We need a flat-bed fibre laser cutter for 3000 x 1500 mm sheet, about 200 a year. The buyers are technical colleges and public transport workshops, and they buy by tender. The tender sheet fixes the ratings, and wear parts must be catalogue sizes that can be reordered for ten years. The machine stands in an interlocked laser room, so it stays open: thin sheet is pushed on by hand from the front or either side, no higher than 900 mm, and thick sheet comes by crane. The heaviest is a full sheet of 20 mm steel.

It has to traverse at 60 m/min on both long axes, accelerate at 0.6 g and hold 0.1 mm over a metre. The nozzle must lift clear of parts tipped up 80 mm above the thickest sheet. A 3 kW source, chiller and control cabinet stand behind it. The fibre has a QBH plug and may not bend tighter than 150 mm radius; nitrogen comes at 20 bar, and there is oxygen too. The room's extraction gives 1,900 m³/h at a 200 mm pipe at the back, and we want at least 0.3 m/s down through the table where it is cutting. One person must be able to clear the scrap from the 2 m aisle on the left.

With everything the operator uses it must fit 6 x 3.5 m of floor. It goes in through a door 2.7 m wide and 2.2 m high, with the screen taken off if need be, and it may weigh 3 t at most. The operator stands at the front right, with a 24 inch screen on a VESA 100 mount, keyboard and mouse. Put an emergency stop there and another at the back.

---

**What the numbers ask for**

A full 20 mm sheet weighs 3 x 1.5 x 0.02 x 7850 = 707 kg, or 6.9 kN on the table. The axes must cover the sheet with a little over, so I take 10 mm beyond each edge before a limit switch trips: 3020 and 1520 mm between switches. Another 30 mm at each end is kept for stopping from 1 m/s. Parking clear of a craned sheet adds 250 mm before the rear switch.

**The head moves and the sheet lies still**

A moving table needs the sheet's length plus its travel, 3.0 + 3.02 m, before any end structure. That breaks the 6 m limit, and the drives would have to accelerate 707 kg. So a gantry runs along a fixed bed, a carriage crosses it, and a short slide carries the head. The rails lie low beside the table. Their covers top out at 745 mm, below the slat tips at 755, so a sheet that stays flat can come on from the front and the left; on the right the side chain stands higher, at 757.

**A bed of tube, milled once**

Two 200 x 150 x 8 chords carry the rails, tied by seven 150 x 100 x 8 cross and end tubes and standing on eight legs. With 12 mm walls these tubes would gain about 345 kg and take the machine past 3 t. The loaded side of the gantry weighs about 157 kg. Midway between legs 1680 mm apart, a chord alone sags FL³/48EI = 1540 x 1680³ / (48 x 210,000 x 19.4 million) = 0.04 mm. Posts and lower stringers stiffen it further.

Welding pulls a frame this long out of line by more than a rail allows. The bed is therefore stress relieved, and the seats for rail and rack are milled afterwards from 35 mm bar. This needs a mill with about 4.2 m of travel, for seats of 4.15 m, 250 mm of which serve the parking.

**Slats, slag and smoke**

The sheet lies on 52 toothed slats of 3 mm steel, dropped loose into slotted carriers so that burnt ones lift out. The middle carrier bears a strip about 734 mm wide: about 920 N over the 817 mm between the tubes' flats. Only 33 mm of web is left under its slots, and there the stress is 94 N m / 1127 mm³ = 83 MPa, against a yield of 235. Loose folded roofs shield the three cross tubes inside the field.

One open tub under the whole table would spread the extraction over 5.9 m² and give 0.09 m/s. Instead there are four bays, each with two hoppers, and every hopper has its own damper. Opening whole bays would leave 0.20 m/s while a cut crosses between two, so the control opens only two hoppers, the head's and the next on its path: 0.528 / (2 x 0.835 x 0.785) = 0.40 m/s. Where these lie in two bays, each also draws through the cart from its closed neighbour, whose chute is 0.30 x 0.25 m. That leaves about 0.528 / (2 x (0.655 + 0.075)) = 0.36 m/s. Gaps of 1.5 mm round the six closed blades, 3,400 mm² beside some 21,000 open, take about a seventh, leaving 0.35 and 0.31. The hoppers end over four wheeled carts that roll out to the left, under the skirt.

**Reaching 60 m/min over three metres**

A ball screw of 28 mm root over 3.5 m whirls at about 350 rpm. With a 32 mm lead it would have to turn at 1875. Racks have no such limit. A 2000 rpm servo through a 5:1 reducer and a 50.93 mm pinion gives 400 x π x 50.93 = 64 m/min.

Driving one side only would put 260 kg x 5.9 m/s² x 0.98 m = 1,500 N m of yaw into guide blocks 490 mm apart. So each side has its own 1.5 kW motor, and a home switch on each side squares the gantry.

The gantry is estimated at 195 kg, the carriage at 55 and the slide at 10. The worst case has the carriage at one end, where that side moves 157 kg plus about 43 kg for its rotor's inertia. Rated force is 7.2 x 5 / 0.0255 x 0.95 = 1,340 N, which gives 6.7 m/s², or 0.68 g. The X motor, 4.8 N m on about 100 kg, gives 0.9 g.

Stopping is harder. The reducers are rated at 80 N m, or 3.14 kN at the pinion, while the motors' peak could put in 108. The control must cap it. The loaded side then stops in 157 / (2 x 3140) = 25 mm of the 30; with the carriage central it takes about 21. The worst case leaves 5 ms to react, so the control also needs software limits ahead of the switches. Polyurethane buffers stand behind; their maker must confirm 100 J each, from 200 kg at 1 m/s.

**An extruded beam**

A steel tube could be as light, but it needs bars welded on for two rails and a rack, then stress relief and milling. Two hundred machines use some 410 m of beam a year, enough for an extrusion die of our own in 6063. The section has crossed inner ribs and brings the seats with it; only they and the underside are milled. It weighs 13,200 mm² x 2056 mm x 2.7 g/cm³ = 73 kg. With 65 kg in the middle of a 1756 mm span and I = 60 million mm⁴ it sags about 0.02 mm. One carriage rail lies on top and one on the front, so the overhung head pulls on a wide base.

Each end sits on a welded aluminium seat with three guide blocks: two under the beam and one behind the drive. One dowel a side locates the beam in a round hole, the other in a slot.

**The slide and the head**

The slide has 130 mm between its stops. A 400 W servo on a 16 x 10 screw gives 2π x 1.27 / 0.01 x 0.9 = 718 N at 500 mm/s, against about 100 N of weight. A screw can run back, so the motor has a brake. At the upper switch the nozzle stands at 873 mm, 98 above a 20 mm sheet. The cutting head is bought with its QBH socket and focus drive. Its 5 mm lower window, free over 27 mm, sees about 17 MPa at 20 bar; fused silica breaks at about 50, and the head's maker must confirm the pressure.

**Leading fibre, power and gas across three axes**

All lines enter at a socket plate and a separate hose plate at the rear, and those for the moving axes run through three drag chains. The cross chain's centre line bends at only 132.5 mm, so the fibre lies in its outer tier at 150. Sockets differ in size, coding or keying, so no plug fits another's place.

**The operator's arm**

Keyboard and screen hang on an arm that swings 40° each way at both ends, held by friction screws. The leads run inside it. The arm comes off for the door.

**How the pieces are made**

Covers and hoppers are laser cut and folded, and slats laser cut, since 200 a year does not call for press tools. Tubes are sawn and welded, and carriage plates milled from 6061. Rails, racks, screw, reducers and servos are catalogue units.

**Building and servicing it**

Weld, relieve, mill and paint the bed. Lay slats and rails, then seats, beam, carriage and slide. Drives are built on the bench and lowered into mesh, with slots and a jack screw to set backlash. Covers, chains and looms follow, then the console. The housing ends and the right side of the head cover unscrew for service. A pump oils the blocks, the ball nut and the racks.

**Check against the brief**

- Sheet 3000 x 1500, 20 mm: met.
- 60 m/min: met, 64 available.
- 0.6 g: met on the estimated masses, 0.68 at the worst place.
- 0.1 mm over a metre: to be tested, along with the gantry's first mode, estimated at 56 Hz.
- 80 mm lift: met, 98.
- Loading height: met, 807 over the front balls.
- Loading from three sides: met for thin sheet from the front; not shown from the left, where 1 mm sheet sags about 30 mm between balls and the way cover lies 19 below them, so rollers are needed there too; missed from the right, where hands would have to keep it level, as it passes only 7 mm above the side chain. A lift-off row of rollers is needed outside the chain and clear of the right housing's path, to be tried with the thinnest sheet, which may still sag onto the chain. Met for a craned sheet: with the gantry at the rear switch, the head cover stands 50 mm clear of it. Without the 250 mm for parking it would hang over a corner of about 100 x 200 mm, and pushing 707 kg back under it by hand can crush someone.
- Fibre radius 150: met only as laid, with nothing to spare in the cross chain; nothing drawn keeps it in the outer tier, and it could slip in to 112 there, and to 148 and 145 in the side chain and the slide's. Each chain needs a shelf, or a larger radius.
- Nitrogen at 20 bar, and oxygen: missed so far; the valves are separate, but the hoses are still to be chosen for 20 bar, and both the oxygen valve's own hose and the one that the two gases share for oxygen too. They must be 10 mm thick, with bore enough for the gas, and bend to 32 mm radius, the tightest drawn.
- Extraction: met by calculation with two hoppers open in one bay, about 0.35 m/s; not shown across two, where 0.31 leaves almost nothing for leaks round the carts, so the blades need seals, leakage to be tested; missed at the three points where four hoppers meet: a 50 mm hole at 6 m/min takes 1.6 s, and a damper 1.5 s to turn. Small parts in thin sheet are nested clear of them.
- Scrap from the aisle: met for room, a cart needs about 1.65 m; the pull of a full one is to be tested.
- Floor: met, 5.28 x 3.11 m with the screen at its worst.
- Door: met, 2.35 m wide and 1.94 high.
- Mass: about 2.76 t by estimate, to be weighed.
- VESA 100 and two emergency stops: met.
- Catalogue wear parts: met in size for guides, racks, screw and drives, with ten years' supply still to be agreed with their makers; the head's nozzle, ceramic and windows are still to be checked for both; missed for bellows, slats and the roofs over the cross tubes, which are made to size. Will the buyer take slats and roofs cut from stock sheet to our drawings, and bellows made to order?

Weak spots: the five front balls carry 500 kg together, so the heaviest sheets must be craned. The head cover passes the right housing by only 4 mm; a tolerance sum must prove it, or the notch be cut deeper, with the rack guard and the beam bellows moved in to suit. Cooling water at 2 l/min through the head's 6 mm ports may need some 300 kPa, to be tested with the chiller.

**Still to be done**

The model below has no rollers yet, shows the gas hoses only by their run and thickness, and in its motion still opens two whole bays; all five points hold up its release.

1. Draw the rollers, and try them with thin sheet.
2. Choose the gas hoses.
3. Show the dampers opening two at a time, and test their control and the nesting where four hoppers meet.
4. Ask the buyer about the wear parts.
5. Settle the other points left open above.

design.py (build123d, millimetres) builds the pieces and their assembly, and ends with product, the parts list, where each made piece names the folder of its shop programs. Its other words: bodies: what moves as one, the first standing still; joins: how the copies of a body hold; joints: a tree, each at 0 in the pose drawn; stops: copies that meet at the end of a range; couples: gears, screws, belts and cables; cables: drawn only; order: each copy with the way it comes from, and how far; show: about six seconds of the product at work; slings: cloth or cord fast to two bodies; carries: the load of its use; yearly: how many are made in a year; spec: the ratings, loads, sizes and flows of such a product; drives: what moves each axis; tools: tool points with their payload; unit: two parts of one bought reducer or screw; tolerances: datums, sizes and fits that matter, by piece. Part 1 of 6:

FILE: design.py
"""Open-bed fibre laser cutter for 3000 x 1500 sheet: welded bed, rack-driven gantry, cross carriage, ball-screw slide and a console on a swinging arm."""

import math
from contextlib import contextmanager

from build123d import *


X, Y, Z = Vector(1, 0, 0), Vector(0, 1, 0), Vector(0, 0, 1)
SIDES = (1, -1)  # right, left

# ---- Standard sizes
PITCH = {3: 0.5, 4: 0.7, 5: 0.8, 6: 1, 8: 1.25, 10: 1.5, 12: 1, 16: 1.5, 20: 1.5, 22: 1, 24: 3, 25: 1.5, 40: 1.5}  # from M12 up, all but M24 are fine threads
CLEAR = {3: 3.4, 4: 4.5, 5: 5.5, 6: 6.6, 8: 9, 10: 11}
COUNTERBORE = {4: 8, 5: 10, 6: 11, 8: 15}
CAP_HEAD = {3: (5.5, 2.5), 4: (7, 3), 5: (8.5, 4), 6: (10, 5), 8: (13, 6), 10: (16, 8)}  # ISO 4762: head, key
BUTTON_HEAD = {4: (7.6, 2.2, 2.5), 5: (9.5, 2.75, 3), 6: (10.5, 3.3, 4)}  # ISO 7380: head, height, key
SUNK_HEAD = 11.2  # ISO 10642, M5
CLINCH_HOLE, STANDOFF_D, STANDOFF_H = 6.4, 4.2, 12  # M5 clinch nut, M3 standoff
LEAD_IN = 0.5
EARTH_WASHER_T, BOND_WASHER_T, LUG_T, LUG_L, LUG_BARREL = 0.6, 0.7, 1.5, 24, 6  # M5 and M6 serrated washers, M5 cable lug
DOWEL, DOWEL_L, DOWEL_DEEP = 8, 20, 12  # locate the beam on its seats and the Z base on the top plate
RAIL_POSITION = 0.5  # zone of each rail thread in the beam
SKIN, SKIN_R = 2, 2  # sheet of the covers and its inner bend radius
TAB_W, TAB_OFF, TAB_LEG = 30, 14, 22  # angles that take the screws of the three service panels

Y_RANGE, X_RANGE, Z_RANGE, FOCUS_RANGE = (-2675, 655), (-360, 1220), (-40, 90), (-12, 12)  # from buffer to buffer
LIMIT_AHEAD, Z_LIMIT_AHEAD = 30, 5
FIELD_MARGIN = 10  # from the edge of a 3000 x 1500 sheet to the limit switch
PARKING = 250  # more travel at the rear, which takes the head cover clear of a craned sheet
GANTRY_Y, BEAM_Z, CARRIAGE_X = 3550, 905, -430  # the gantry's datum is the middle of the beam's underside

# ---- Bed frame
CHORD_W, CHORD_H, HEAVY_WALL, LIGHT_WALL = 200, 150, 8, 6
CHORD_X, CHORD_TOP, CHORD_Y, BED_END = 935, 642, 100, 4988
CHORD_Z, CHORD_UNDER, BED_HALF = CHORD_TOP - CHORD_H / 2, CHORD_TOP - CHORD_H, CHORD_X - CHORD_W / 2
CHORD_CAP_T = 5
CROSS_W, BAYS, BAY, TABLE_Y = 100, 4, 885, 405
CROSS_Y = [TABLE_Y + k * BAY for k in range(BAYS + 1)]
BAY_Y = [y + BAY / 2 for y in CROSS_Y[:-1]]
LEG, LEG_X, LEG_Y = 150, 910, (430, 2110, 3790, 4490)
STRINGER, STRINGER_Z = 100, 220
STRINGER_TOP, STRINGER_UNDER = STRINGER_Z + STRINGER / 2, STRINGER_Z - STRINGER / 2
TIE_Y, POST_Y = (570, 1290, 2250, 3060, 3945, 4350), (1290, 3060)
HOPPER_T, HOPPER_RUN, HOPPER_DEEP, HOPPER_LIP, HOPPER_Z = 3, 265, 326, 20, 280
HOPPER_MOUTH = BED_HALF, BAY - CROSS_W
INTAKE_D, INTAKE_WALL, INTAKE_X, INTAKE_PLAY = 127, 2, (76, 250), 0.5
DAMPER_X, DAMPER_TURN, SPINDLE_D, SPINDLE_PLAY, SPINDLE_Y, BLADE_D = 134, 90, 10, 0.2, (-68, 100), 120
DAMPER_PLATE_T, ACTUATOR_W, ACTUATOR_L, ACTUATOR_Z, ACTUATOR_FOOT, ACTUATOR_SCREWS = 5, 56, 40, (-92, -70, 26), 7, [(u * 16, -82) for u in SIDES]
ACTUATOR_Y = INTAKE_D / 2 + DAMPER_PLATE_T
DUCT_D, DUCT_WALL, DUCT_Y, DUCT_PORT = 200, 3, (540, 5040), INTAKE_D + 2 * INTAKE_PLAY
DUCT_Z = STRINGER_TOP + DUCT_D / 2
PROP, PROP_Y, PROP_Z = (80, 6, 40), (850, 1650, 2550, 3350, 4100), 235
EARTH_BAR_X = (728, 700, 672)
RUNNER, RUNNER_T, RUNNER_SPAN, RUNNER_MITRE, RUNNER_END = 50, 5, 404, 60, LEG_X + STRINGER / 2
DRAWER_X, DRAWER_W, DRAWER_Z, DRAWER_OUT, DRAWER_STOP_T = (-880, 640), 296, (20, 160), 1720, 5
WHEEL_D, WHEEL_W, WHEEL_X, AXLE_D, AXLE_COLLAR, AXLE_STUD = 80, 25, (-760, 520), 10, 5, 14
HANDLE_D, HANDLE_WALL, HANDLE_W, HANDLE_OUT, HANDLE_R, HANDLE_Z = 16, 2, 180, 100, 40, 130
RUNNER_Z = STRINGER_UNDER - RUNNER

# ---- Feet
FOOT_X, FOOT_PLATE_Z, FOOT_PLATE_T, FOOT_PLATE_X, FOOT_PLATE_W = 1025, 57, 25, (828, 1065), 164
LEG_Z = FOOT_PLATE_Z + FOOT_PLATE_T
GUSSET_T, GUSSET_L, GUSSET_H, GUSSET_Y = 10, 76, 86, 50
FOOT_D, FOOT_H, FOOT_SOCKET, FOOT_TIP_D, FOOT_TIP_L, FOOT_SCREW_L, FOOT_FLATS = 120, 22, 10, 18, 16, 130, 16

# ---- Table
SLAT_T, SLAT_L, SLAT_H, SLAT_TOP, SLATS_A_BAY, SLAT_PITCH = 3, 1552, 80, 755, 13, 68
TOOTH_PITCH, TOOTH_H, TOOTH_TIP, TEETH = 40, 30, 3, 39
SLAT_Y = [(k - (SLATS_A_BAY - 1) / 2) * SLAT_PITCH for k in range(SLATS_A_BAY)]
CARRIER_T, CARRIER_H, CARRIER_FOOT, CARRIER_X, CARRIER_SLOT = 4, 70, 46, (-620, 0, 620), 3.5
CARRIER_SCREW = (28, 22)  # from the web, and from the end of the bay
EDGE, EDGE_WALL, EDGE_X, EDGE_Y = 80, 5, 820, (378, 4984)
EDGE_TOP = CHORD_TOP + EDGE
FRONT_HALF, BORDER_TOP, BORDER_T, BORDER_DEEP, BORDER_LIPS = 855, 765, 3, 390, (85, 35)
BORDER_BEAM_W, BORDER_BEAM_WALL, BALL_ROW_Y = 80, 5, 200
FRONT_BALL_X = [k * 377 for k in range(-2, 3)]
SIDE_BALL_Y = [596 + k * 997 for k in range(4)]
BALL_SCREWS, BALL_FLANGE_T = 34, 2
DECK_T, DECK_Y, DECK_HALF, DECK_SCREW_Y = 3, (3950, 4984), 858, (3990, 4465, 4940)
SHEET_STOP_X, SHEET_STOP_Y, SHEET_STOP, SHEET_STOP_SCREWS = 480, 3960, (70, 45, 5), ((-20, 18), (20, 18))
FINGER_T, FINGER_X, FINGER_Z, FINGER_NOSE, FINGER_TOP = 8, SHEET_STOP_X - TOOTH_PITCH / 2, (733, 753), 15, SLAT_TOP + 5
SIDE_STOP_H, SIDE_STOP_Y = 90, (BAY_Y[0] + 3.5 * SLAT_PITCH, BAY_Y[-1] - 3.5 * SLAT_PITCH)
SHIELD_T, SHIELD_SLOPE, SHIELD_EAVES, SHIELD_NOTCH, SHIELD_GAP = 3, 50, 54, 34, 0.5

# ---- Covers of the bed
CORNER_W, CORNER_Y, CORNER_BOTTOM, CORNER_R, CORNER_IN_R, CORNER_RETURN = 200, (-50, 375), 170, 70, 18, 90
CORNER_H = BORDER_TOP - SKIN - CORNER_BOTTOM
CORNER_Z = CORNER_BOTTOM + CORNER_H / 2
BULKHEAD_T, BULKHEAD_SCREWS, BULKHEAD_SCREW_Y = 3, 30, 403
STAY_Z, STAY_X, STAY_H = 230, 950, 60
PANEL_Y, PANEL_Z, PANEL_DEEP, PANEL_SCREW_Y, PANEL_SCREW_DZ = 8, (190, 615), 50, 38, 120
BAND_BACK, FRONT_BAND_H, FRONT_BAND_SCREWS = 8, 85, (-700, 0, 700)  # the bands stand 8 behind the panels
BADGE_Z, BADGE_H, BADGE_HALF, BADGE_R, BADGE_RIM, BADGE_T = 345, 225, (434, 184), 30, 55, 3
BADGE_POSTS, BADGE_POST_D = ((-290, 45), (290, 45), (0, 175)), 16
SKIRT_X, SKIRT_Y, SKIRT_BOTTOM, SKIRT_STRIP_Z, SIDE_BAND_TOP = 1045, (377, 4985), 178, 555, 580
SKIRT_L, SKIRT_MID = SKIRT_Y[1] - SKIRT_Y[0], sum(SKIRT_Y) / 2
SKIRT_SCREW_X, SKIRT_SCREW_Y, STIFFENER = 1014, [(k - 2.5) * 880 for k in range(6)], (20, 3)
SKIRT_SLOT_L, SKIRT_TAB_L, PAD_BEAD = 12, 50, 8  # skirts and bands are slotted along the bed; the upper skirt stands clear of the pads' welds, which stop at its tabs
RATING_PLATE, RATING_PLATE_AT = (140, 110, 4), (130, 615)
REAR_BOTTOM, REAR_DEEP, REAR_SCREW_X, REAR_COVER = 172, 40, (-700, -250, 250, 700), (240, 32, 25)
BUTTON_HOLE, BUTTON_L, REAR_BUTTON_AT = 22.5, 30, (-700, 662)
SOCKET_PLATE_AT, SOCKET_PLATE, SOCKET_WINDOW, SOCKET_PITCH = (640, 390), (380, 210, 6), (330, 150, 8), 44
SOCKETS = [((k % 7 - 3) * SOCKET_PITCH, (k // 7 - 1) * SOCKET_PITCH) for k in range(21)]
FIBRE_WAY, DAMPER_WAY, VALVE_WAY, MONITOR_WAY, EARTH_WAY, STOP_WAY, GLAND_D = 6, 8, 11, 13, 19, 20, 40  # the QBH plug passes the gland's hole before its nipples are screwed in
SOCKET_KINDS = {"Motor socket": (25, (0, 1, 7, 14)), "Encoder socket": (16, (4, 5, 12, 15)), "Panel socket": (20, (16,)), "Sensor socket": (12, (2,)), "Focus socket": (16, (3,)), "Damper socket": (20, (DAMPER_WAY,)),
                "Valve socket": (12, (VALVE_WAY,)), "Stop socket": (12, (STOP_WAY,)), "Monitor gland": (25, (MONITOR_WAY,)), "Earth terminal": (20, (EARTH_WAY,))}  # thread and ways; no plug fits another's socket
SOCKET_PLATE_SCREWS = [(u * 178, v * 93) for u in SIDES for v in SIDES]
HOSE_PLATE_AT, HOSE_PLATE, HOSE_WINDOW, HOSE_PLATE_SCREWS = (290, 245), (230, 70, 6), (180, 40, 8), [(u * 104, v * 24) for u in SIDES for v in SIDES]  # below and beside the sockets
UNIONS = [((k - 1.5) * SOCKET_PITCH, 0) for k in range(4)]
UNION_KINDS = {"Hose bulkhead": (20, (0, 1)), "Oxygen union": (16, (2,)), "Nitrogen union": (20, (3,))}
LOOM_WINDOW, LOOM_WINDOW_Y, LOOM_WINDOW_Z, WALL_WINDOW_Z = (136, 82, 8), 4300, 425, 199
CLIP, CLIP_Z, CLIP_Y = (22, 20, 30, 10, 18), 316, [800 + k * 750 for k in range(6)]

# ---- Profile rails and racks (HGR25 with HGH25CA, HGR15 with HGH15CA; module 2 helical racks)
GUIDES = {25: dict(w=23, h=22, screw=6, hole=7, grip=13, block=(48, 84, 40), gap=5.5, holes=17.5, deep=8, banjo=(8, 34)),
          15: dict(w=15, h=15, screw=4, hole=4.5, grip=9.7, block=(34, 61, 28), gap=4.3, holes=13, deep=5, banjo=(7, 22.5))}
BANJO_L, SHOULDER = 9, 3  # each block's oil fitting; the milled edges that rails and blocks lie against
RAIL_PITCH, RAIL_END, RACK_PITCH, RACK_W, RACK_H, RACK_HOLE, RACK_GRIP = 60, 20, 125, 22, 24, 14, 15
Y_RAIL_HOLES, X_RAIL_HOLES, Z_RAIL_HOLES, Y_RACK_HOLES, X_RACK_HOLES = 66, 31, 6, 32, 14
PINION_D, REDUCTION = 50.93, 5
RACK_FROM_AXIS = 25.5  # racks and pinions are drawn to their pitch lines, and each run of butted racks as one
RUN_Y, RAIL_X, PINION_X = 2680, 915, 956
PAD_X, PAD_W, PAD_L, PAD_RAIL, PAD_RACK, PAD_BAR = 946, 120, 2075, 25, 29, 35  # heights of the two seats, and of the bar that they are milled from
RAIL_Z, RACK_Z, RACK_X = CHORD_TOP + PAD_RAIL, CHORD_TOP + PAD_RACK, PINION_X + RACK_FROM_AXIS
RACK_DOWEL_X, RACK_DOWEL_Y, CLAMP_Y, CLAMP = 750, 1625, (300, 1020, 1740), (14, 24, 4)
RACK_DOWEL_DEEP, RACK_SLOT_L, RACK_SLOT_DEEP = 16, 11, 17  # one dowel of a rack stands in a hole of the seat, the other in a slot along it
CLAMP_DRAW = 0.2  # the screw stands so much nearer to the rail, and its cone draws the clamp on
CLAMP_X = RAIL_X - (GUIDES[25]["w"] + CLAMP[0]) / 2
STOP_L, STOP_H, STOP_GRIP, STOP_W, STOP_SCREWS, BUFFER_Z, BUFFER_D, BUFFER_L = 50, 30, 24, 34, (22, 41), 18, 32, 40
STOP_X, STRIKER_Y = 959, (-158, 438)
Y_STOP = GANTRY_Y + STRIKER_Y[1] + Y_RANGE[1] + BUFFER_L - RUN_Y  # face of each buffer block, from the middle of the run
DOG_LEG, DOG_T, DOG_L, DOG_SCREWS = 20, 4, 60, [(12, v * 18) for v in SIDES]  # angle 20 x 20 x 4, screwed to the milled rail seat; the blocks pass over its foot
Y_SWITCH_X, Y_SWITCH_Y = 883, (135, 300, 330)  # front limit, rear limit, home; each side has its own home switch, by which the two motors square the gantry
DOG_Y = GANTRY_Y + Y_SWITCH_Y[0] + Y_RANGE[0] + LIMIT_AHEAD - DOG_L / 2, GANTRY_Y + Y_SWITCH_Y[1] + Y_RANGE[1] - LIMIT_AHEAD + DOG_L / 2
DOG_X, DOGS = PAD_X - PAD_W / 2 - DOG_T, {1: [y - RUN_Y for y in DOG_Y], -1: [RUN_Y - DOG_Y[1]]}  # along each side's run, which is turned round for the left

# ---- Beam and its seats, about the gantry's datum
BEAM_HALF, BEAM_LIP, BEAM_LIP_T, BEAM_TOP, BEAM_SEAT, BEAM_FACE, BEAM_R = 1028, 118, 20, 184, 180, -85, 2
BEAM_LEDGE, BEAM_BOSS, BEAM_FLOOR = BEAM_FACE - SHOULDER, (42, 78), 10
BEAM_SECTION = [(-BEAM_LIP, 0), (BEAM_LIP, 0), (BEAM_LIP, BEAM_LIP_T), (85, BEAM_LIP_T), (85, 170), (BEAM_LIP, 170), (BEAM_LIP, BEAM_TOP), (-80, BEAM_TOP),
                (-80, BEAM_BOSS[1]), (BEAM_LEDGE, BEAM_BOSS[1]), (BEAM_LEDGE, BEAM_BOSS[0]), (-80, BEAM_BOSS[0]), (-80, BEAM_LIP_T), (-BEAM_LIP, BEAM_LIP_T)]
BEAM_VOIDS = [[(-34, 172), (-34, 152), (2, 97), (42, 152), (42, 172)], [(-56, BEAM_FLOOR), (60, BEAM_FLOOR), (2, 83)],
              [(-72, 156), (-72, 84), (-62, 78), (-62, 24), (-57, 22), (-3, 90), (-47, 156)], [(77, 156), (55, 156), (7, 90), (61, 22), (77, 26)]]
BEAM_BOLT_Y, BEAM_END_SCREWS = 102, ((-78, 10), (78, 10), (-55, 168), (64, 170))
TOP_RAIL_Y, FRONT_RAIL_Z, X_PINION_Y, X_STOP_Y, X_SWITCH_Y = -50, 60, 22, -7, 96
X_SWITCH_X = (-80, -50, 50)  # home, left limit, right limit
X_DOG = CARRIAGE_X + X_RANGE[1] - LIMIT_AHEAD + X_SWITCH_X[2] + STOP_L
SEAT_X, SEAT_W, SEAT_Y, SEAT_T, WEB_T, WEB_TOP = 948, 160, (-160, 440), 20, 12, -37
SEAT_Z = RAIL_Z + GUIDES[25]["block"][2] - BEAM_Z
SEAT_TOP = SEAT_Z + SEAT_T
CHEEK_X, CHEEK_T, CHEEK_END = (878, 1000), 20, 120
Y_BLOCK_Y, Y_PINION_Y, BLOCK_GRIP = (-105, 60, 385), 240, 13  # two blocks under the cheeks carry the beam, and a third the tail with the drive
Y_BANJO_Y = [y + way * (GUIDES[25]["block"][1] + BANJO_L) / 2 for y, way in zip(Y_BLOCK_Y, (1, -1, -1))]
SEAT_EDGE = RAIL_X - GUIDES[25]["block"][0] / 2  # the right seat's shoulder; the left one is screwed down where its blocks run
DISTRIBUTOR_SCREWS, OUTLETS, OUTLET_PITCH, OUTLET_AT, INLET_H, SEAT_DISTRIBUTOR_AT = 32, 6, 9, (12, 13), 24, (1000, 385)
COVER_SCREWS, COWL_SCREWS = [(u * 44, -52) for u in SIDES], [(u * 62, -143) for u in (-1, 0, 1)]
SHELF_T, SHELF_Z, SHELF_X, SHELF_Y, SHELF_SCREWS = 5, -143, (1034, 1228), (-150, 430), ((-100, -90), (60, -90))
VALVE_AT, PUMP_AT, SHELF_BOARD_AT, UNIT_SCREWS, PUMP_OUTLETS = (1140, 200), (1140, 360), (1130, 120), 62, 7
VALVE_X, VALVE_Y, VALVE_TOPS, GAS_BLOCK_H, GAS_PORT_Y, GAS_OUTLET_X = (-35, 0, 35), 8, (100, 125, 100), 44, -22, 17  # oxygen, proportional and nitrogen valve
SHELF_POST_AT, SHELF_WINDOW_Y, SHELF_EARTH = (1012, 400), -5, ((1210, 60), (1210, 312))

# ---- Servo drives, about the pinion's axis with the rack toward +x
MOUNT, MOUNT_SCREWS, MOUNT_SLOT, HUB_HOLE = (110, 176, 12), [(u * 35, v * 76) for u in SIDES for v in SIDES], 6, 62
REDUCER_PILOT, REDUCER_PCD, REDUCER_L, SHAFT_D, SHAFT_END = 68, 80, 100, 22, -48
PINION_Z, KEY, KEY_Z = (-66, -40, -12), (6, 25), -32
BIG_SERVO = dict(side=130, pilot=110, pcd=145, screw=8, shaft=(22, 55), flange=14, corner=42)  # 130 frame
SMALL_SERVO = dict(side=60, pilot=50, pcd=70, screw=5, shaft=(14, 30), flange=8, corner=19)  # 60 frame
Y_SERVO_L, X_SERVO_L, Z_SERVO_L = 168, 148, 150
JACK, JACK_X, JACK_SCREWS, JACK_SCREW_L = (16, 44, 14), -72, 14, 30
FELT_D, FELT_ALONG = 34, 62
FELT_ACROSS = RACK_FROM_AXIS - FELT_D / 2 - 0.1
SWITCH_L, SWITCH_GAP = 55, 1.5  # set by thread and nut; each switch looks at steel
HUB_SCREW = (16, 80)  # clamp screw of the input hub

# ---- Housings of the gantry
HOUSE_IN, HOUSE_END, LEFT_OUT, RIGHT_OUT = 865, BEAM_HALF + SKIN, 1106, 1235
HOUSE_TOP, HOUSE_CHAMFER, HOUSE_SILL, HOUSE_HEM, LEFT_BOTTOM = 258, 50, -35, -157, -250
HOUSE_FRONT, HOUSE_REAR, STEP_Y, STEP_Z, BOX_Y = SEAT_Y[0] - SKIN, SEAT_Y[1] + SKIN, 140, 163, 146
LEFT_WINDOW_X = -1051
END_TABS = {s: [((HOUSE_FRONT + SKIN + TAB_OFF, z), -Y) for z in (low, 150)] + [((HOUSE_REAR - SKIN - TAB_OFF, z), Y) for z in (low, 120)] + [((y, HOUSE_TOP - SKIN - TAB_OFF), Z)]
            for s, low, y in ((1, -100, 140), (-1, -200, 20))}  # each screw, and the way to the sheet that its tab is welded to
COWL_L, COWL_HALF, COWL_TOP, COWL_BOTTOM = 110, 84, -155, -255
PLEAT, CLOTH, COLLAR, COLLAR_W = 20, 1, 2, 11
Y_FOLDS, X_FOLDS = 104, 52  # shut 212 and 108, in rooms of 228 and 130; flat 4160 and 2080, for lengths of 3561 and 1710
Y_BELLOWS = [(COWL_HALF, 694), (COWL_HALF, 745), (-COWL_HALF, 745), (-COWL_HALF, 650)]  # the short leg passes over the dogs
X_BELLOWS = [(142, -5), (142, 247), (-105, 247), (-150, 197), (-150, 8), (-140, -20)]

# ---- Drag chains: links of filled nylon with lids that open, drawn as one smooth run
CHAIN_WALL, CHAIN_PLAY = 7, 0.1
Y_CHAIN_X, Y_CHAIN_W, Y_CHAIN_H, Y_CHAIN_R, Y_CHAIN_ENDS = 1128, 124, 65, 201, (2300, 3465)
Y_CHAIN_BEND = 1800
TRAY_X, TRAY_Y, TRAY_Z, TRAY_RIMS, TRAY_NOSE = (1056, 1205), (200, 2400, 4500), 355, (27, 47), 100  # butted from two lengths
TRAY_BRACKET_T, TRAY_BRACKET_W, TRAY_BRACKET_DY, TRAY_BRACKET_SCREWS = 8, 80, 440, 22
Y_END_Y, Y_END_SCREWS = -115, [(u * 67, v * 18) for u in SIDES for v in SIDES]
CHAIN_SCREWS = [(u * 40, 10) for u in SIDES]  # across, and from the end
X_CHAIN_Y, X_CHAIN_W, X_CHAIN_H, X_CHAIN_R, X_CHAIN_ENDS = 235, 120, 65, 165, (410, -112)
X_CHAIN_BEND = -320
TROUGH_W, TROUGH_H, TROUGH_LEFT, TROUGH_SCREW_DY, TROUGH_SCREW_X, TROUGH_SCREW_Z = 170, 52, -1000, 72, -940, 140
TROUGH_CLIP, TROUGH_CLIP_X, TROUGH_CLIP_Z = (15, 20, 28, 12, 20), (-900, -520, -140, 260, 660), 184
X_CHAIN_Z, X_END_X = STEP_Z + SKIN, -50
X_CHAIN_TOP = X_CHAIN_Z + CHAIN_PLAY + 2 * X_CHAIN_R
Z_CHAIN_Y, Z_CHAIN_W, Z_CHAIN_H, Z_CHAIN_R, Z_CHAIN_BEND, Z_CHAIN_FRONT = -102, 86, 62, 195, 796, 540

# ---- Carriage and slide, about the carriage's datum on the beam's underside
CARRIAGE_HALF, X_BLOCK_X, TOP_PLATE_T, TOP_PLATE_END = 106, 57, 20, 110
TOP_PLATE_Z, BASE_BACK = BEAM_SEAT + GUIDES[25]["block"][2], BEAM_FACE - GUIDES[25]["block"][2]
TOP_PLATE_TOP = TOP_PLATE_Z + TOP_PLATE_T
BASE_FLOOR, BASE_FACE, BASE_Z, CHANNEL_HALF = -150, -167, (-15, 385), 47
BASE_BOLT_X, BASE_BOLT_GRIP, BASE_DOWEL_X = (-90, -20, 20, 90), 15, 38
RIB_X, RIB_T, RIB_L, RIB_H, RIB_FOOT_Y, RIB_BACK_Z = 92, 12, 87, 130, (-88, -55), (275, 340)
Z_RAIL_X, Z_RAIL_Z, Z_BLOCK_Z, SCREW_Y, LEAD = 65, 205, (110, 230), -175, 10
FOOT_BLOCK_Z, HEAD_BLOCK_Z, NUT_Z, NUT_D, NUT_L, NUT_FLANGE_T, NUT_PCD, RING_T = (48, 68), (275, 300), (119, 165), 28, 57, 10, 38, 10
SUPPORT_SCREWS, SUPPORT_GRIP, NUT_SCREWS = [(u * 23, z) for u in SIDES for z in (58, 281, 294)], 33, [(u * 23, z) for u in SIDES for z in (130, 154)]
SCREW_TOP, COUPLING_Z, LOCK_NUT_H = 358, (343, 384), 14
MOTOR_PLATE_T, MOTOR_PLATE_HALF, MOTOR_PLATE_FRONT, MOTOR_PLATE_SCREWS = 15, 78, -208, [(u * 62, -146) for u in SIDES]
SLIDE_BACK = BASE_FACE - GUIDES[15]["block"][2]
Z_SWITCH_Y, Z_SWITCH_Z = 2 * SCREW_Y - SLIDE_BACK + SWITCH_GAP, (NUT_Z[0] + Z_RANGE[0] + Z_LIMIT_AHEAD, NUT_Z[1] + NUT_FLANGE_T + Z_RANGE[1] - Z_LIMIT_AHEAD)
LEAD_HOLE, LEAD_HOLE_D, CARRIAGE_EARTH, MAST_EARTH = (54, -100), 20, (0, 94), (-18, 290)
SLIDE_T, SLIDE_HALF, SLIDE_Z, Z_BLOCK_GRIP, NUT_GRIP = 15, 85, (-33, 265), 7.5, 9.5
SLIDE_FACE = SLIDE_BACK - SLIDE_T
MAST_W, MAST_T, MAST_Z, MAST_SCREWS, MAST_TOP_SCREWS = 60, 15, (195, 630), [(u * 18, z) for u in SIDES for z in (215, 250)], [(u * 18, 615) for u in SIDES]
AMPLIFIER_AT, AMPLIFIER_SCREWS = (-66, 165), 32
BASE_DISTRIBUTOR_Z, SLIDE_DISTRIBUTOR_AT, Z_OIL_X, OIL_HOLE, NUT_PORT_Z = 340, (70, 165), 42, 10, NUT_Z[1] + NUT_FLANGE_T / 2
Z_BANJO_Z = [z + way * (GUIDES[15]["block"][1] + BANJO_L) / 2 for z, way in zip(Z_BLOCK_Z, SIDES)]
BOARD, BOARD_SCREWS, HOOD_BOARD_Z = (110, 60, 1.6), [(u * 50, v * 25) for u in SIDES for v in SIDES], 350
CHANNELS, TRUNK_TERMINAL, LINK_TERMINAL, TERMINAL_H = [((k - 3) * 13, 20) for k in range(7)], (-18, -20), (26, -20), 10

# ---- Cutting head: QBH socket, 30 mm optics, 100 collimation and 150 focus
HEAD_Y, NOZZLE_Z, FOCUS_Z, QBH_Z, HEAD_LUG_T = -280, -117, 33, 300, 15
HEAD_SCREWS = [(u * 48, z) for u in SIDES for z in (10, 70)]
WINDOW_T, WINDOW_Z = 5, (-12, 225)  # fused silica; the lower one holds the assist gas, at 17 MPa under 20 bar
QBH_L, QBH_WATER_X, QBH_WATER_Z = 100, 27, (10, 55)  # outlet and inlet of the plug's water jacket
WATER_HOSE, WATER_PORT, STEM_L, HOSE_REDUCER = 8, 6, 12, (13, 22)  # feed and return are 8 x 6 hose, and step down at the 6 ports

# ---- Head cover
HOOD_HALF, HOOD_TOP, HOOD_REAR, HOOD_SEAM, HOOD_UNDER, HOOD_BOTTOM, DOOR_FRONT, DOOR_R = 108, 600, 395, -309, 265, -30, -490, 18
HOOD_SCREWS = ((-131, 20), (-131, 180), (30, 230), (75, 230))
HOOD_TABS = [((y, HOOD_TOP - SKIN - TAB_OFF), Z) for y in (-270, 40, 350)] + [((HOOD_REAR - SKIN - TAB_OFF, 300), Y)]
GUARD_Y, GUARD_BOTTOM, GUARD_LAP = 138, 5, 30
HOOD_NOTCH_Y = BOX_Y - 4  # the sides pass in front of the right housing at the end of X
CHEVRONS = ((68, 489, 86), (58, 421, 70), (51, 362, 64), (44, 312, 56), (38, 263, 50), (30, 220, 41), (21, 187, 28))  # half width, tip, height
HINGE_Z, HINGE_X, CATCH_Z, DOOR_OPEN = (239, 528), 113, 475, 100
CHAIN_HOOD_L, CHAIN_SOCKET_H, STACK, STACK_Y = 107, 53, (86, 120, 145), 310
CHAIN_SOCKET_SCREW = (Z_CHAIN_Y + Z_CHAIN_R - Z_CHAIN_H / 2, HOOD_TOP + 28)

# ---- Console
PIVOT_X, PIVOT_Y, ARM_L, ARM_TURN, CONSOLE_TURN = 1125, 570, 495, -5, 5
PIVOT_SWING, PIN_CLOCK = 40, -20
ARM_RANGE = tuple(PIN_CLOCK - ARM_TURN - s * PIVOT_SWING for s in SIDES)
CONSOLE_RANGE = tuple(ARM_TURN - CONSOLE_TURN - s * PIVOT_SWING for s in SIDES)
ARM, ARM_WALL, ARM_Z, ARM_TAIL, ELBOW, ELBOW_WALL, ELBOW_CUT, ELBOW_LEG = 80, 4, 165, 45, 90, 6, 45, 162  # the tubes butt on the elbow's ends, with a fillet weld all round
HUB, HUB_H, PIN_D, PIN_BORE, PIN_FLANGE, PIN_FLANGE_T, PIN_PCD, BUSH_D, BUSH_FLANGE, BUSH_FLANGE_T = 90, 50, 45, 26, 88, 12, 64, 51, 60, 3
STOP_R, STOP_DOWEL, STOP_PLAY, RING_D, RING_H, RING_PCD = 36, 8, 0.2, 60, 5, 35
DOWEL_SEAT = STOP_DOWEL - 0.02  # reamed under size for the m6 dowels
BUSH_PRESS, PIN_PLAY, FRICTION_L = 0.06, 0.12, 20  # pressing closes the bush by half the play
BRACKET_W, BRACKET_T, BRACKET_NOSE = 120, 20, 55
DESK_Z, DESK_T, DESK_X, DESK_Y, DESK_TONGUE = 1047, 6, (-275, 265), (-285, -35), (75, 55)
POST_TOP = DESK_Z - PIN_FLANGE_T - BUSH_FLANGE_T - HUB_H
MONITOR, MONITOR_X, MONITOR_TILT, MONITOR_UP, VESA = (343, 550, 22), 10, 19, 308, 100  # VESA 100, M4
STAND_HALF, STAND_FOOT, STAND_H, STAND_TOP, STAND_BACK, STAND_T, STAND_NECK = 62, -93, 360, 80, 135, 3, (10, 50)
MONITOR_LEAD = MONITOR_UP - 110
KEYBOARD_AT, MOUSE_AT = (-105, -175), (165, -195)
STOP_BUTTON_AT, STOP_LEAD_AT = (228, -85), (-20, 70)  # faces up, beside the screen


# ---- Features
def outline(points, plane=Plane.XY):
    """A closed sketch through points (u, v), or (u, v, r) for a rounded corner."""
    corners = [Vector(*p[:2]) for p in points]
    runs = []
    for k, corner in enumerate(corners):
        r = points[k][2] if len(points[k]) > 2 else 0
        back, ahead = (corners[k - 1] - corner).normalized(), (corners[(k + 1) % len(corners)] - corner).normalized()
        half = math.radians(back.get_angle(ahead)) / 2
        runs.append([corner + back * r / math.tan(half), corner + (back + ahead).normalized() * (r / math.sin(half) - r), corner + ahead * r / math.tan(half)] if r else [corner])
    edges = []
    for run, after in zip(runs, runs[1:] + runs[:1]):
        if len(run) == 3:
            edges.append(Edge.make_three_point_arc(*run))
        if (after[0] - run[-1]).length > 1e-6:
            edges.append(Edge.make_line(run[-1], after[0]))
    return plane * Face(Wire(edges))


def rect(u0, u1, v0, v1, r=0):
    return [(u0, v0, r), (u1, v0, r), (u1, v1, r), (u0, v1, r)]


def centred(w, h, r=0, at=(0, 0)):
    return rect(at[0] - w / 2, at[0] + w / 2, at[1] - h / 2, at[1] + h / 2, r)


def oval(w, h, flank, plane):
    """An ellipse in arcs, drawn apart by two straight flanks."""
    def at(k, v):
        return Vector(v * w / 2 * math.cos(math.radians(15 * k)), v * (h / 2 * math.sin(math.radians(15 * k)) + flank / 2))

    arcs = [Edge.make_three_point_arc(at(k, v), at(k + 1, v), at(k + 2, v)) for v in SIDES for k in range(0, 12, 2)]
    return plane * Face(Wire(arcs + [Edge.make_line(at(12, v), at(0, -v)) for v in SIDES]))


def octagon(side, corner):
    a, b = side / 2, side / 2 - corner
    return [(a, -b), (a, b), (b, a), (-b, a), (-a, b), (-a, -b), (-b, -a), (b, -a)]


def angle_section(w, h, t):
    return [(0, 0), (w, 0), (w, t), (t, t), (t, h), (0, h)]


def row(count, pitch):
    return [(k - (count - 1) / 2) * pitch for k in range(count)]


def circle_of(pcd, z=0, at=(0, 0), start=45, count=4):
    return [(at[0] + pcd / 2 * math.cos(a), at[1] + pcd / 2 * math.sin(a), z) for a in (math.radians(start + 360 * k / count) for k in range(count))]


def shifted(line, by):
    """An open polyline moved to its left."""
    points = [Vector(*p[:2]) for p in line]
    lefts = [Z.cross(b - a).normalized() for a, b in zip(points, points[1:])]
    mitres = [(a + b) / (1 + a.dot(b)) for a, b in zip(lefts[:1] + lefts, lefts + lefts[-1:])]
    return [tuple(p + m * by)[:2] for p, m in zip(points, mitres)]


def strip(line, t=SKIN, r=SKIN_R):
    """Section of a folded sheet that lies to the left of line; r, or a point's third number, is the inner radius."""
    near, far = [p[:2] for p in line], shifted(line, t)
    for k in range(1, len(line) - 1):
        a, b, c = (Vector(*p[:2]) for p in line[k - 1:k + 2])
        inner, left = line[k][2] if len(line[k]) > 2 else r, (b - a).cross(c - b).Z > 0
        near[k], far[k] = (*near[k], inner + t * left), (*far[k], inner + t * (not left))
    return near + far[::-1]


def prism(axis, start, end, points, mode=Mode.ADD):
    """Extrudes an outline along an axis: points are (y, z) along X, (x, z) along Y and (x, y) along Z."""
    way, plane = {"X": (X, Plane.YZ.offset(start)), "Y": (Y, Plane.XZ.offset(-start)), "Z": (Z, Plane.XY.offset(start))}[axis]
    extrude(outline(points, plane), abs(end - start), way if end > start else -way, mode=mode)


def pocket(axis, start, end, points):
    prism(axis, start, end, points, Mode.SUBTRACT)


def turned(profile, at=(0, 0), mode=Mode.ADD):
    """Revolves (radius, z) about an upright axis."""
    revolve(outline(profile, Plane((*at, 0), X, -Y)), Axis((*at, 0), Z), mode=mode)


def bosses(points, way, d, length, mode=Mode.ADD):
    with Locations(*(Plane(p, z_dir=way) for p in points)):
        Cylinder(d / 2, length, align=(Align.CENTER, Align.CENTER, Align.MIN), mode=mode)


def holes(points, way, d, depth):
    bosses(points, way, d, depth, Mode.SUBTRACT)


def slots(points, way, along, length, width, depth):
    with BuildSketch(*(Plane(p, along, way) for p in points), mode=Mode.PRIVATE) as sketch:
        SlotOverall(length, width)
    extrude(sketch.sketch, depth, way, mode=Mode.SUBTRACT)


def bore(at, way, d, depth):
    holes([at], way, d, depth)
    with Locations(Plane(at, z_dir=way)):
        Cone(d / 2 + LEAD_IN, d / 2, LEAD_IN, align=(Align.CENTER, Align.CENTER, Align.MIN), mode=Mode.SUBTRACT)


def tapped(points, way, size, depth):
    """Blind threads, drilled three pitches deeper."""
    holes(points, way, size, depth)
    holes(points, way, size - PITCH[size], depth + 3 * PITCH[size])


def counterbored(points, way, size, through, grip):
    holes(points, way, CLEAR[size], through)
    holes(points, way, COUNTERBORE[size], through - grip)


def tube(axis, start, end, w, h, wall):
    prism(axis, start, end, centred(w, h, 2 * wall))
    pocket(axis, start, end, centred(w - 2 * wall, h - 2 * wall, wall))


def fold(edge, width, angle, t, r):
    """Bends sheet up along the x axis of the plane edge, and returns the plane of the flat that follows."""
    pivot = Axis(edge.from_local_coords((0, 0, t + r)), edge.x_dir)
    revolve(outline(rect(-width / 2, width / 2, 0, t), Plane(edge.origin, edge.x_dir, -edge.y_dir)), pivot, angle)
    return Plane(pivot.position + (edge.origin - pivot.position).rotate(pivot, angle), edge.x_dir, edge.z_dir.rotate(pivot, angle))


def pan(half, bottom, top, deep):
    """A panel with its face on y = 0 and four flanges toward +y, open at the corners."""
    gap = SKIN + SKIN_R + 1
    prism("X", gap - half, half - gap, strip([(deep, top), (0, top), (0, bottom), (deep, bottom)]))
    prism("Z", bottom + gap, top - gap, strip([(-half, deep), (-half, 0), (half, 0), (half, deep)]))


# ---- Bed frame
def make_top_chord():
    with BuildPart() as chord:
        tube("Y", CHORD_Y - SKIRT_MID, BED_END - SKIRT_MID, CHORD_W, CHORD_H, HEAVY_WALL)
        holes([(CHORD_W / 2, y, 0) for y in SKIRT_SCREW_Y], -X, 6, HEAVY_WALL)
        for up in SIDES:  # alike above and below, so that it turns over for the left side
            holes([(SKIRT_SCREW_X - CHORD_X, y, up * CHORD_H / 2) for y in SKIRT_SCREW_Y], -up * Z, 6, HEAVY_WALL + 1)
            holes([(FRONT_HALF + CORNER_W / 2 + u * BULKHEAD_SCREWS - CHORD_X, BULKHEAD_SCREW_Y - SKIRT_MID, up * CHORD_H / 2) for u in SIDES], -up * Z, 8, HEAVY_WALL)
    return chord.part


def make_chord_cap():
    with BuildPart() as cap:
        prism("Y", -CHORD_CAP_T, 0, centred(CHORD_W - HEAVY_WALL, CHORD_H - HEAVY_WALL, 1.5 * HEAVY_WALL))
    return cap.part


def make_cross_tube():
    with BuildPart() as cross:
        tube("X", -BED_HALF, BED_HALF, CROSS_W, CHORD_H, HEAVY_WALL)
        holes([(x + CARRIER_SCREW[0], v * CARRIER_SCREW[1], CHORD_H / 2) for x in CARRIER_X for v in SIDES], -Z, 8, HEAVY_WALL)
    return cross.part


def make_end_tube():
    with BuildPart() as end:
        tube("X", -BED_HALF, BED_HALF, CROSS_W, CHORD_H, HEAVY_WALL)
        holes([(x, CROSS_W / 2, 0) for x in REAR_SCREW_X], -Y, 6, HEAVY_WALL)
        holes([(x, 0, -CHORD_H / 2) for x in EARTH_BAR_X], Z, 5, HEAVY_WALL)  # the bed's earth points
    return end.part


def make_leg():
    with BuildPart() as leg:
        tube("Z", 0, CHORD_UNDER - LEG_Z, LEG, LEG, HEAVY_WALL)
        holes([(u * (STAY_X - LEG_X), -LEG / 2, STAY_Z - LEG_Z) for u in SIDES], Y, 8, HEAVY_WALL)
    return leg.part


def stringer(length, brackets):
    with BuildPart() as bar:
        tube("Y", -length / 2, length / 2, STRINGER, STRINGER, LIGHT_WALL)
        holes([(u * TRAY_BRACKET_SCREWS, y, -STRINGER / 2) for u in SIDES for y in brackets], Z, 6, LIGHT_WALL)
    return bar.part


def make_long_stringer():
    return stringer(LEG_Y[1] - LEG_Y[0] - LEG, (-TRAY_BRACKET_DY, TRAY_BRACKET_DY))


def make_short_stringer():
    return stringer(LEG_Y[3] - LEG_Y[2] - LEG, (0,))


def make_tie():
    with BuildPart() as tie:
        tube("X", STRINGER / 2 - LEG_X, LEG_X - STRINGER / 2, STRINGER, STRINGER, LIGHT_WALL)
    return tie.part


def make_frame_post():
    with BuildPart() as post:
        tube("Z", 0, CHORD_UNDER - STRINGER_TOP, STRINGER, STRINGER, LIGHT_WALL)
    return post.part


def make_skirt_prop():
    with BuildPart() as prop:  # takes a knock on the skirt
        prism("X", 0, PROP[0], centred(*PROP[1:]))
    return prop.part


def make_foot_plate():
    with BuildPart() as plate:
        prism("Z", 0, FOOT_PLATE_T, rect(FOOT_PLATE_X[0] - FOOT_X, FOOT_PLATE_X[1] - FOOT_X, -FOOT_PLATE_W / 2, FOOT_PLATE_W / 2, 8))
        holes([(0, 0, 0)], Z, 24, FOOT_PLATE_T)
    return plate.part


def make_foot_gusset():
    with BuildPart() as gusset:
        prism("Y", -GUSSET_T / 2, GUSSET_T / 2, [(0, 0), (GUSSET_L, 0), (GUSSET_L, 10), (10, GUSSET_H), (0, GUSSET_H)])
    return gusset.part


def make_levelling_screw():
    tip, neck = FOOT_TIP_D / 2 - 0.05, FOOT_SCREW_L - FOOT_FLATS
    with BuildPart() as screw:
        turned([(0, 0), (tip - 1, 0), (tip, 1), (tip, FOOT_TIP_L), (10, FOOT_TIP_L), (12, FOOT_TIP_L + 2), (12, neck - 2), (10, neck), (9, neck), (9, FOOT_SCREW_L - 1), (8, FOOT_SCREW_L), (0, FOOT_SCREW_L)])
        for u in SIDES:  # spanner flats
            pocket("Z", neck + 2, FOOT_SCREW_L, centred(10, 30, at=(u * 11.5, 0)))
    return screw.part


def make_foot_pad():
    with BuildPart() as pad:
        turned([(0, 0), (FOOT_D / 2 - 1, 0), (FOOT_D / 2, 1), (FOOT_D / 2, FOOT_H - 4), (FOOT_D / 2 - 4, FOOT_H), (0, FOOT_H)])
        holes([(0, 0, FOOT_H)], -Z, FOOT_TIP_D, FOOT_SOCKET)
    return pad.part


def rail_pad(way):
    """Half of one side's seat for rail and rack, from the middle of the run toward way."""
    shoulder = RAIL_X + GUIDES[25]["w"] / 2 - PAD_X
    rack = RACK_X + RACK_HOLE - PAD_X
    with BuildPart() as pad:
        prism("Y", 0, way * PAD_L, [(-PAD_W / 2, 0), (PAD_W / 2, 0), (PAD_W / 2, PAD_RACK), (shoulder, PAD_RACK), (shoulder, PAD_RAIL), (-PAD_W / 2, PAD_RAIL)])
        tapped([(RAIL_X - PAD_X, y, PAD_RAIL) for y in row(Y_RAIL_HOLES, RAIL_PITCH) if y * way > 0], -Z, 6, 15)
        tapped([(rack, y, PAD_RACK) for y in row(Y_RACK_HOLES, RACK_PITCH) if y * way > 0], -Z, 6, 15)
        tapped([(STOP_X - PAD_X, way * (Y_STOP + d), PAD_RACK) for d in STOP_SCREWS], -Z, 6, 15)
        tapped([(CLAMP_X + CLAMP_DRAW - PAD_X, way * y, PAD_RAIL) for y in CLAMP_Y], -Z, 5, 10)
        tapped([(DOG_X + u - PAD_X, y + v, PAD_RAIL) for y in DOGS[1] + DOGS[-1] for u, v in DOG_SCREWS if y * way > 0], -Z, 5, 10)
        if way > 0:
            holes([(rack, RACK_DOWEL_Y, 0)], Z, 8, PAD_RACK)
        else:
            with BuildSketch(Plane((rack, -RACK_DOWEL_Y, PAD_RACK), Y, Z)):
                SlotOverall(RACK_SLOT_L, DOWEL)
            extrude(amount=-RACK_SLOT_DEEP, mode=Mode.SUBTRACT)
    return pad.part


def make_rail_pad():
    return rail_pad(1)


def make_mirrored_rail_pad():
    return rail_pad(-1)


def make_rail_clamp():
    with BuildPart() as clamp:
        prism("Z", 0, CLAMP[2], centred(*CLAMP[:2]))
        with Locations((0, 0, CLAMP[2])):
            CounterSinkHole(CLEAR[5] / 2, SUNK_HEAD / 2, counter_sink_angle=90)
    return clamp.part


def make_stop_block():
    with BuildPart() as block:  # carries a buffer, strikes one, or is the dog of the X switches
        prism("Y", -STOP_W / 2, STOP_W / 2, rect(0, STOP_L, 0, STOP_H))
        counterbored([(d, 0, STOP_H) for d in STOP_SCREWS], -Z, 6, STOP_H, STOP_GRIP)
        tapped([(0, 0, BUFFER_Z)], X, 6, 11)
    return block.part


def make_limit_dog():
    with BuildPart() as dog:
        prism("Y", -DOG_L / 2, DOG_L / 2, angle_section(DOG_LEG, DOG_LEG, DOG_T))
        with Locations(*((*at, DOG_T) for at in DOG_SCREWS)):
            CounterSinkHole(CLEAR[5] / 2, SUNK_HEAD / 2, counter_sink_angle=90)
    return dog.part


def make_table_edge():
    with BuildPart() as edge:
        tube("Y", 0, EDGE_Y[1] - EDGE_Y[0], EDGE, EDGE, EDGE_WALL)
        rows = [y + v * BALL_SCREWS for y in SIDE_BALL_Y for v in SIDES] + list(DECK_SCREW_Y)
        holes([(0, y - EDGE_Y[0], EDGE / 2) for y in rows], -Z, 5, EDGE_WALL)
    return edge.part


def make_border_beam():
    high = BORDER_TOP - BORDER_T - CHORD_TOP
    with BuildPart() as beam:
        tube("X", -BED_HALF, BED_HALF, BORDER_BEAM_W, high, BORDER_BEAM_WALL)
        holes([(x + u * BALL_SCREWS, 0, high / 2) for x in FRONT_BALL_X for u in SIDES], -Z, 5, BORDER_BEAM_WALL)
    return beam.part


def hopper_wall(width, port=False):
    """Lip, slope and chute of one wall, about the chute's upper edge; the hopper lies toward -y, and its walls meet corner to corner."""
    t, r, slope = HOPPER_T, HOPPER_T, math.atan2(HOPPER_DEEP, HOPPER_RUN)
    turn = 90 - math.degrees(slope)
    low, high = (radius * math.tan(math.radians(turn) / 2) for radius in (r, r + t))  # what each bend takes from the flats
    slant, head, foot = math.hypot(HOPPER_RUN, HOPPER_DEEP) - high, width / 2 - t - 1, width / 2 - t - HOPPER_RUN
    wall = Plane((0, 0, 0), X, (0, -math.sin(slope), math.cos(slope)))
    with BuildPart() as sheet:
        extrude(outline([(-foot, low), (foot, low), (head, slant), (-head, slant)], wall), t, wall.z_dir)
        if port:  # the fume intake passes this wall on the level
            d, middle = INTAKE_D + 2 * INTAKE_PLAY, (DUCT_Z + INTAKE_PLAY - HOPPER_Z - t / 2 * math.cos(slope)) / math.sin(slope)
            extrude(oval(d, d / math.sin(slope), t / math.tan(slope), wall.shift_origin(wall.from_local_coords((0, middle)))), t, wall.z_dir, mode=Mode.SUBTRACT)
        lip = fold(Plane(wall.from_local_coords((0, slant)), X, wall.z_dir), 2 * head, turn, t, r)
        extrude(outline(rect(-head, head, 0, HOPPER_LIP - high), lip), t, lip.z_dir)
        chute = fold(Plane(wall.from_local_coords((0, low, t)), X, -wall.z_dir), 2 * foot, turn, t, r)
        extrude(outline(rect(-foot, foot, 0, HOPPER_Z - STRINGER_UNDER - low), chute), t, chute.z_dir)
    return sheet.part


def make_hopper():
    return hopper_wall(HOPPER_MOUTH[0])


def make_hopper_side():
    return hopper_wall(HOPPER_MOUTH[1])


def make_hopper_port_side():
    return hopper_wall(HOPPER_MOUTH[1], True)


DUCT_PORTS = [(-DUCT_D / 2, y - DUCT_Y[0], INTAKE_PLAY) for y in BAY_Y]  # each intake lies in the bottom of its holes


def make_fume_duct():
    with BuildPart() as duct:  # its rear end is the 200 exhaust spigot
        bosses([(0, 0, 0)], Y, DUCT_D, DUCT_Y[1] - DUCT_Y[0])
        holes([(0, 0, 0)], Y, DUCT_D - 2 * DUCT_WALL, DUCT_Y[1] - DUCT_Y[0])
        holes(DUCT_PORTS, X, DUCT_PORT, DUCT_D)
    return duct.part


def make_fume_intake():
    start = (INTAKE_X[0] - DAMPER_X, 0, 0)
    with BuildPart() as intake:  # from a hopper into the duct, about its damper's spindle
        bosses([start], X, INTAKE_D, INTAKE_X[1] - INTAKE_X[0])
        holes([start], X, INTAKE_D - 2 * INTAKE_WALL, INTAKE_X[1] - INTAKE_X[0])
        holes([(0, -INTAKE_D / 2, 0)], Y, SPINDLE_D + SPINDLE_PLAY, INTAKE_D)
    return intake.part


def make_damper_spindle():
    with BuildPart() as spindle:
        bosses([(0, SPINDLE_Y[0], 0)], Y, SPINDLE_D, SPINDLE_Y[1] - SPINDLE_Y[0])
    return spindle.part


def make_damper_blade():
    with BuildPart() as blade:
        bosses([(SPINDLE_D / 2, 0, 0)], X, BLADE_D, SKIN)
    return blade.part

def make_damper_plate():
    with BuildPart() as plate:
        prism("Y", INTAKE_D / 2, ACTUATOR_Y, rect(-ACTUATOR_W / 2, ACTUATOR_W / 2, ACTUATOR_Z[0], ACTUATOR_Z[2], 4))
        holes([(0, ACTUATOR_Y, 0)], -Y, SPINDLE_D + 2, DAMPER_PLATE_T)
        holes([(x, ACTUATOR_Y, z) for x, z in ACTUATOR_SCREWS], -Y, 4, DAMPER_PLATE_T)
    return plate.part


def make_duct_cap():
    with BuildPart() as cap:
        bosses([(0, 0, 0)], -Y, DUCT_D, DUCT_WALL)
    return cap.part


def make_drawer_runner():
    mouth = RUNNER * math.tan(math.radians(RUNNER_MITRE))
    with BuildPart() as runner:  # guides a drawer by its side; the mitres lead it in
        prism("X", -RUNNER_END, RUNNER_END, angle_section(RUNNER, RUNNER, RUNNER_T))
        for s in SIDES:
            pocket("Z", 0, RUNNER, [(s * RUNNER_END, 0), (s * RUNNER_END, RUNNER), (s * (RUNNER_END - mouth), RUNNER)])
    return runner.part


RUNNER_INSIDE = RUNNER_SPAN / 2 - RUNNER_T


def make_drawer_hood():
    chute = [side - 2 * (HOPPER_RUN + HOPPER_T) for side in HOPPER_MOUTH]
    with BuildPart() as hood:  # closes a drawer's top round the two chutes
        prism("Z", -SKIN, 0, rect(-RUNNER_END, DRAWER_X[1] + 20, -RUNNER_INSIDE, RUNNER_INSIDE))
        for s in SIDES:
            pocket("Z", -SKIN, 0, centred(*chute, at=(s * BED_HALF / 2, 0)))
    return hood.part


def make_drawer_stop():
    with BuildPart() as stop:
        prism("X", 0, DRAWER_STOP_T, rect(-RUNNER_INSIDE, RUNNER_INSIDE, RUNNER_T, RUNNER - SKIN))
    return stop.part


def make_drawer():
    (left, right), (floor, rim), y, gap = DRAWER_X, DRAWER_Z, DRAWER_W / 2, SKIN + SKIN_R + 1
    with BuildPart() as drawer:
        prism("X", left + gap, right - gap, strip([(-y, rim), (-y, floor), (y, floor), (y, rim)]))
        prism("Y", gap - y, y - gap, strip([(left, rim), (left, floor), (right, floor), (right, rim)]))
        holes([(x, -y, WHEEL_D / 2) for x in WHEEL_X], Y, CLEAR[AXLE_D], DRAWER_W)
    return drawer.part


def make_drawer_handle():
    with BuildPart() as handle:
        with BuildLine() as bow:
            FilletPolyline((0, -HANDLE_W / 2), (-HANDLE_OUT, -HANDLE_W / 2), (-HANDLE_OUT, HANDLE_W / 2), (0, HANDLE_W / 2), radius=HANDLE_R)
        with BuildSketch(Plane((0, -HANDLE_W / 2, 0), z_dir=X)):
            Circle(HANDLE_D / 2)
            Circle(HANDLE_D / 2 - HANDLE_WALL, mode=Mode.SUBTRACT)
        sweep(path=bow.line)
    return handle.part


def shield(length):
    """A loose roof on a cross tube's corners, which takes the beam and sheds the slag; its near end spans a carrier's foot."""
    slope, corner = math.radians(SHIELD_SLOPE), 2 * HEAVY_WALL
    ridge = (CROSS_W / 2 - corner) * math.tan(slope) + corner / math.cos(slope) - corner
    with BuildPart() as roof:
        for start, half in ((0, SHIELD_NOTCH), (CARRIER_FOOT - CARRIER_T + SHIELD_GAP, SHIELD_EAVES)):
            prism("X", start, length, strip([(-half, ridge - half * math.tan(slope)), (0, ridge), (half, ridge - half * math.tan(slope))], SHIELD_T, SHIELD_T))
    return roof.part


END_SHIELD_L = SLAT_L / 2 - CARRIER_X[-1] - CARRIER_T - 2 * SHIELD_GAP


def make_ridge_shield():
    return shield(CARRIER_X[-1] - CARRIER_T - 2 * SHIELD_GAP)


def make_end_shield():
    return shield(END_SHIELD_L)


def make_slat_carrier():
    half = BAY / 2 - 0.5
    with BuildPart() as carrier:
        prism("Y", -half, half, strip([(0, CARRIER_H), (0, 0), (CARRIER_FOOT, 0)], CARRIER_T, CARRIER_T))
        for y in SLAT_Y:
            pocket("X", 0, CARRIER_T, rect(y - CARRIER_SLOT / 2, y + CARRIER_SLOT / 2, SLAT_TOP - SLAT_H - CHORD_TOP, CARRIER_H))
        holes([(CARRIER_SCREW[0], v * (BAY / 2 - CARRIER_SCREW[1]), 0) for v in SIDES], Z, CLEAR[8], CARRIER_T)
    return carrier.part


def make_slat():
    root = SLAT_H - TOOTH_H
    saw = [p for x in row(TEETH, TOOTH_PITCH)[::-1] for p in ((x + TOOTH_TIP / 2, SLAT_H), (x - TOOTH_TIP / 2, SLAT_H), (x - TOOTH_PITCH / 2, root))]
    with BuildPart() as slat:
        prism("Y", -SLAT_T / 2, SLAT_T / 2, [(-SLAT_L / 2, 0), (SLAT_L / 2, 0), (SLAT_L / 2, root), *saw[:-1], (-SLAT_L / 2, root)])
    return slat.part


# ---- Covers of the bed
CORNER_PLAN = [(0, CORNER_RETURN), (0, CORNER_Y[0], CORNER_IN_R - SKIN), (CORNER_W, CORNER_Y[0], CORNER_R - SKIN), (CORNER_W, CORNER_Y[1])]


def make_corner_cover():
    with BuildPart() as cover:  # turned over for the left side
        prism("Z", -CORNER_H / 2, CORNER_H / 2, strip(CORNER_PLAN))
        holes([(0, PANEL_SCREW_Y, v * PANEL_SCREW_DZ) for v in SIDES], X, CLINCH_HOLE, SKIN)
    return cover.part


def make_rating_plate():
    with BuildPart() as plate:
        prism("X", 0, SKIN, centred(*RATING_PLATE))
    return plate.part


def make_corner_lid():
    with BuildPart() as lid:
        prism("Z", -SKIN / 2, SKIN / 2, [(0, CORNER_Y[1]), (0, CORNER_Y[0], CORNER_IN_R), (CORNER_W, CORNER_Y[0], CORNER_R), (CORNER_W, CORNER_Y[1])])
    return lid.part


def make_corner_bulkhead():
    half, foot, high = CORNER_W / 2 - SKIN, BULKHEAD_SCREWS + 20, BORDER_TOP - SKIN - CHORD_TOP
    with BuildPart() as bulkhead:
        prism("X", -foot, foot, strip([(-BULKHEAD_T, high), (-BULKHEAD_T, 0), (46, 0)], BULKHEAD_T, BULKHEAD_T))
        prism("Y", -BULKHEAD_T, 0, rect(-half, half, 8, high))
        holes([(u * BULKHEAD_SCREWS, BULKHEAD_SCREW_Y - CORNER_Y[1], 0) for u in SIDES], Z, CLEAR[8], BULKHEAD_T)
    return bulkhead.part


def make_corner_stay():
    wall = FRONT_HALF + CORNER_W - SKIN - STAY_X
    with BuildPart() as stay:
        prism("Z", -STAY_H / 2, STAY_H / 2, strip([(wall, -40), (wall, 0), (-20, 0)], BULKHEAD_T, BULKHEAD_T))
        holes([(0, 0, 0)], -Y, CLEAR[8], BULKHEAD_T)
    return stay.part


def make_front_panel():
    with BuildPart() as panel:
        pan(FRONT_HALF, 0, PANEL_Z[1] - PANEL_Z[0], PANEL_DEEP)
        holes([(-FRONT_HALF, PANEL_SCREW_Y - PANEL_Y, CORNER_Z + v * PANEL_SCREW_DZ - PANEL_Z[0]) for v in SIDES], X, CLEAR[5], 2 * FRONT_HALF)
        holes([(x, PANEL_SCREW_Y - PANEL_Y, PANEL_Z[1] - PANEL_Z[0]) for x in FRONT_BAND_SCREWS], -Z, CLINCH_HOLE, SKIN)
        holes([(x, 0, BADGE_Z + z - PANEL_Z[0]) for x, z in BADGE_POSTS], Y, CLEAR[6], SKIN)
    return panel.part


def make_front_band():
    with BuildPart() as band:  # closes the step between the front panel and the overhanging border
        prism("X", 1 - FRONT_HALF, FRONT_HALF - 1, strip([(BAND_BACK, FRONT_BAND_H), (BAND_BACK, 0), (PANEL_DEEP, 0)]))
        holes([(x, PANEL_SCREW_Y - PANEL_Y, 0) for x in FRONT_BAND_SCREWS], Z, CLEAR[5], SKIN)
    return band.part


BADGE_CORNERS = [(BADGE_HALF[0], 0), (BADGE_HALF[1], BADGE_H), (-BADGE_HALF[1], BADGE_H), (-BADGE_HALF[0], 0)]


def make_badge_rim():
    with BuildPart() as rim:
        prism("Y", -BADGE_RIM, 0, strip([(0.25, 0), *BADGE_CORNERS, (-0.25, 0)], SKIN, BADGE_R - SKIN))
    return rim.part


def make_badge_plate():
    with BuildPart() as plate:
        prism("Y", -BADGE_T, 0, [(*p, BADGE_R) for p in BADGE_CORNERS])
    return plate.part


def make_badge_post():
    r = BADGE_POST_D / 2
    with BuildPart() as post:
        turned([(0, 0), (r, 0), (r, BADGE_RIM - 0.5), (r - 0.5, BADGE_RIM), (0, BADGE_RIM)])
        tapped([(0, 0, BADGE_RIM)], -Z, 6, 14)
    return post.part
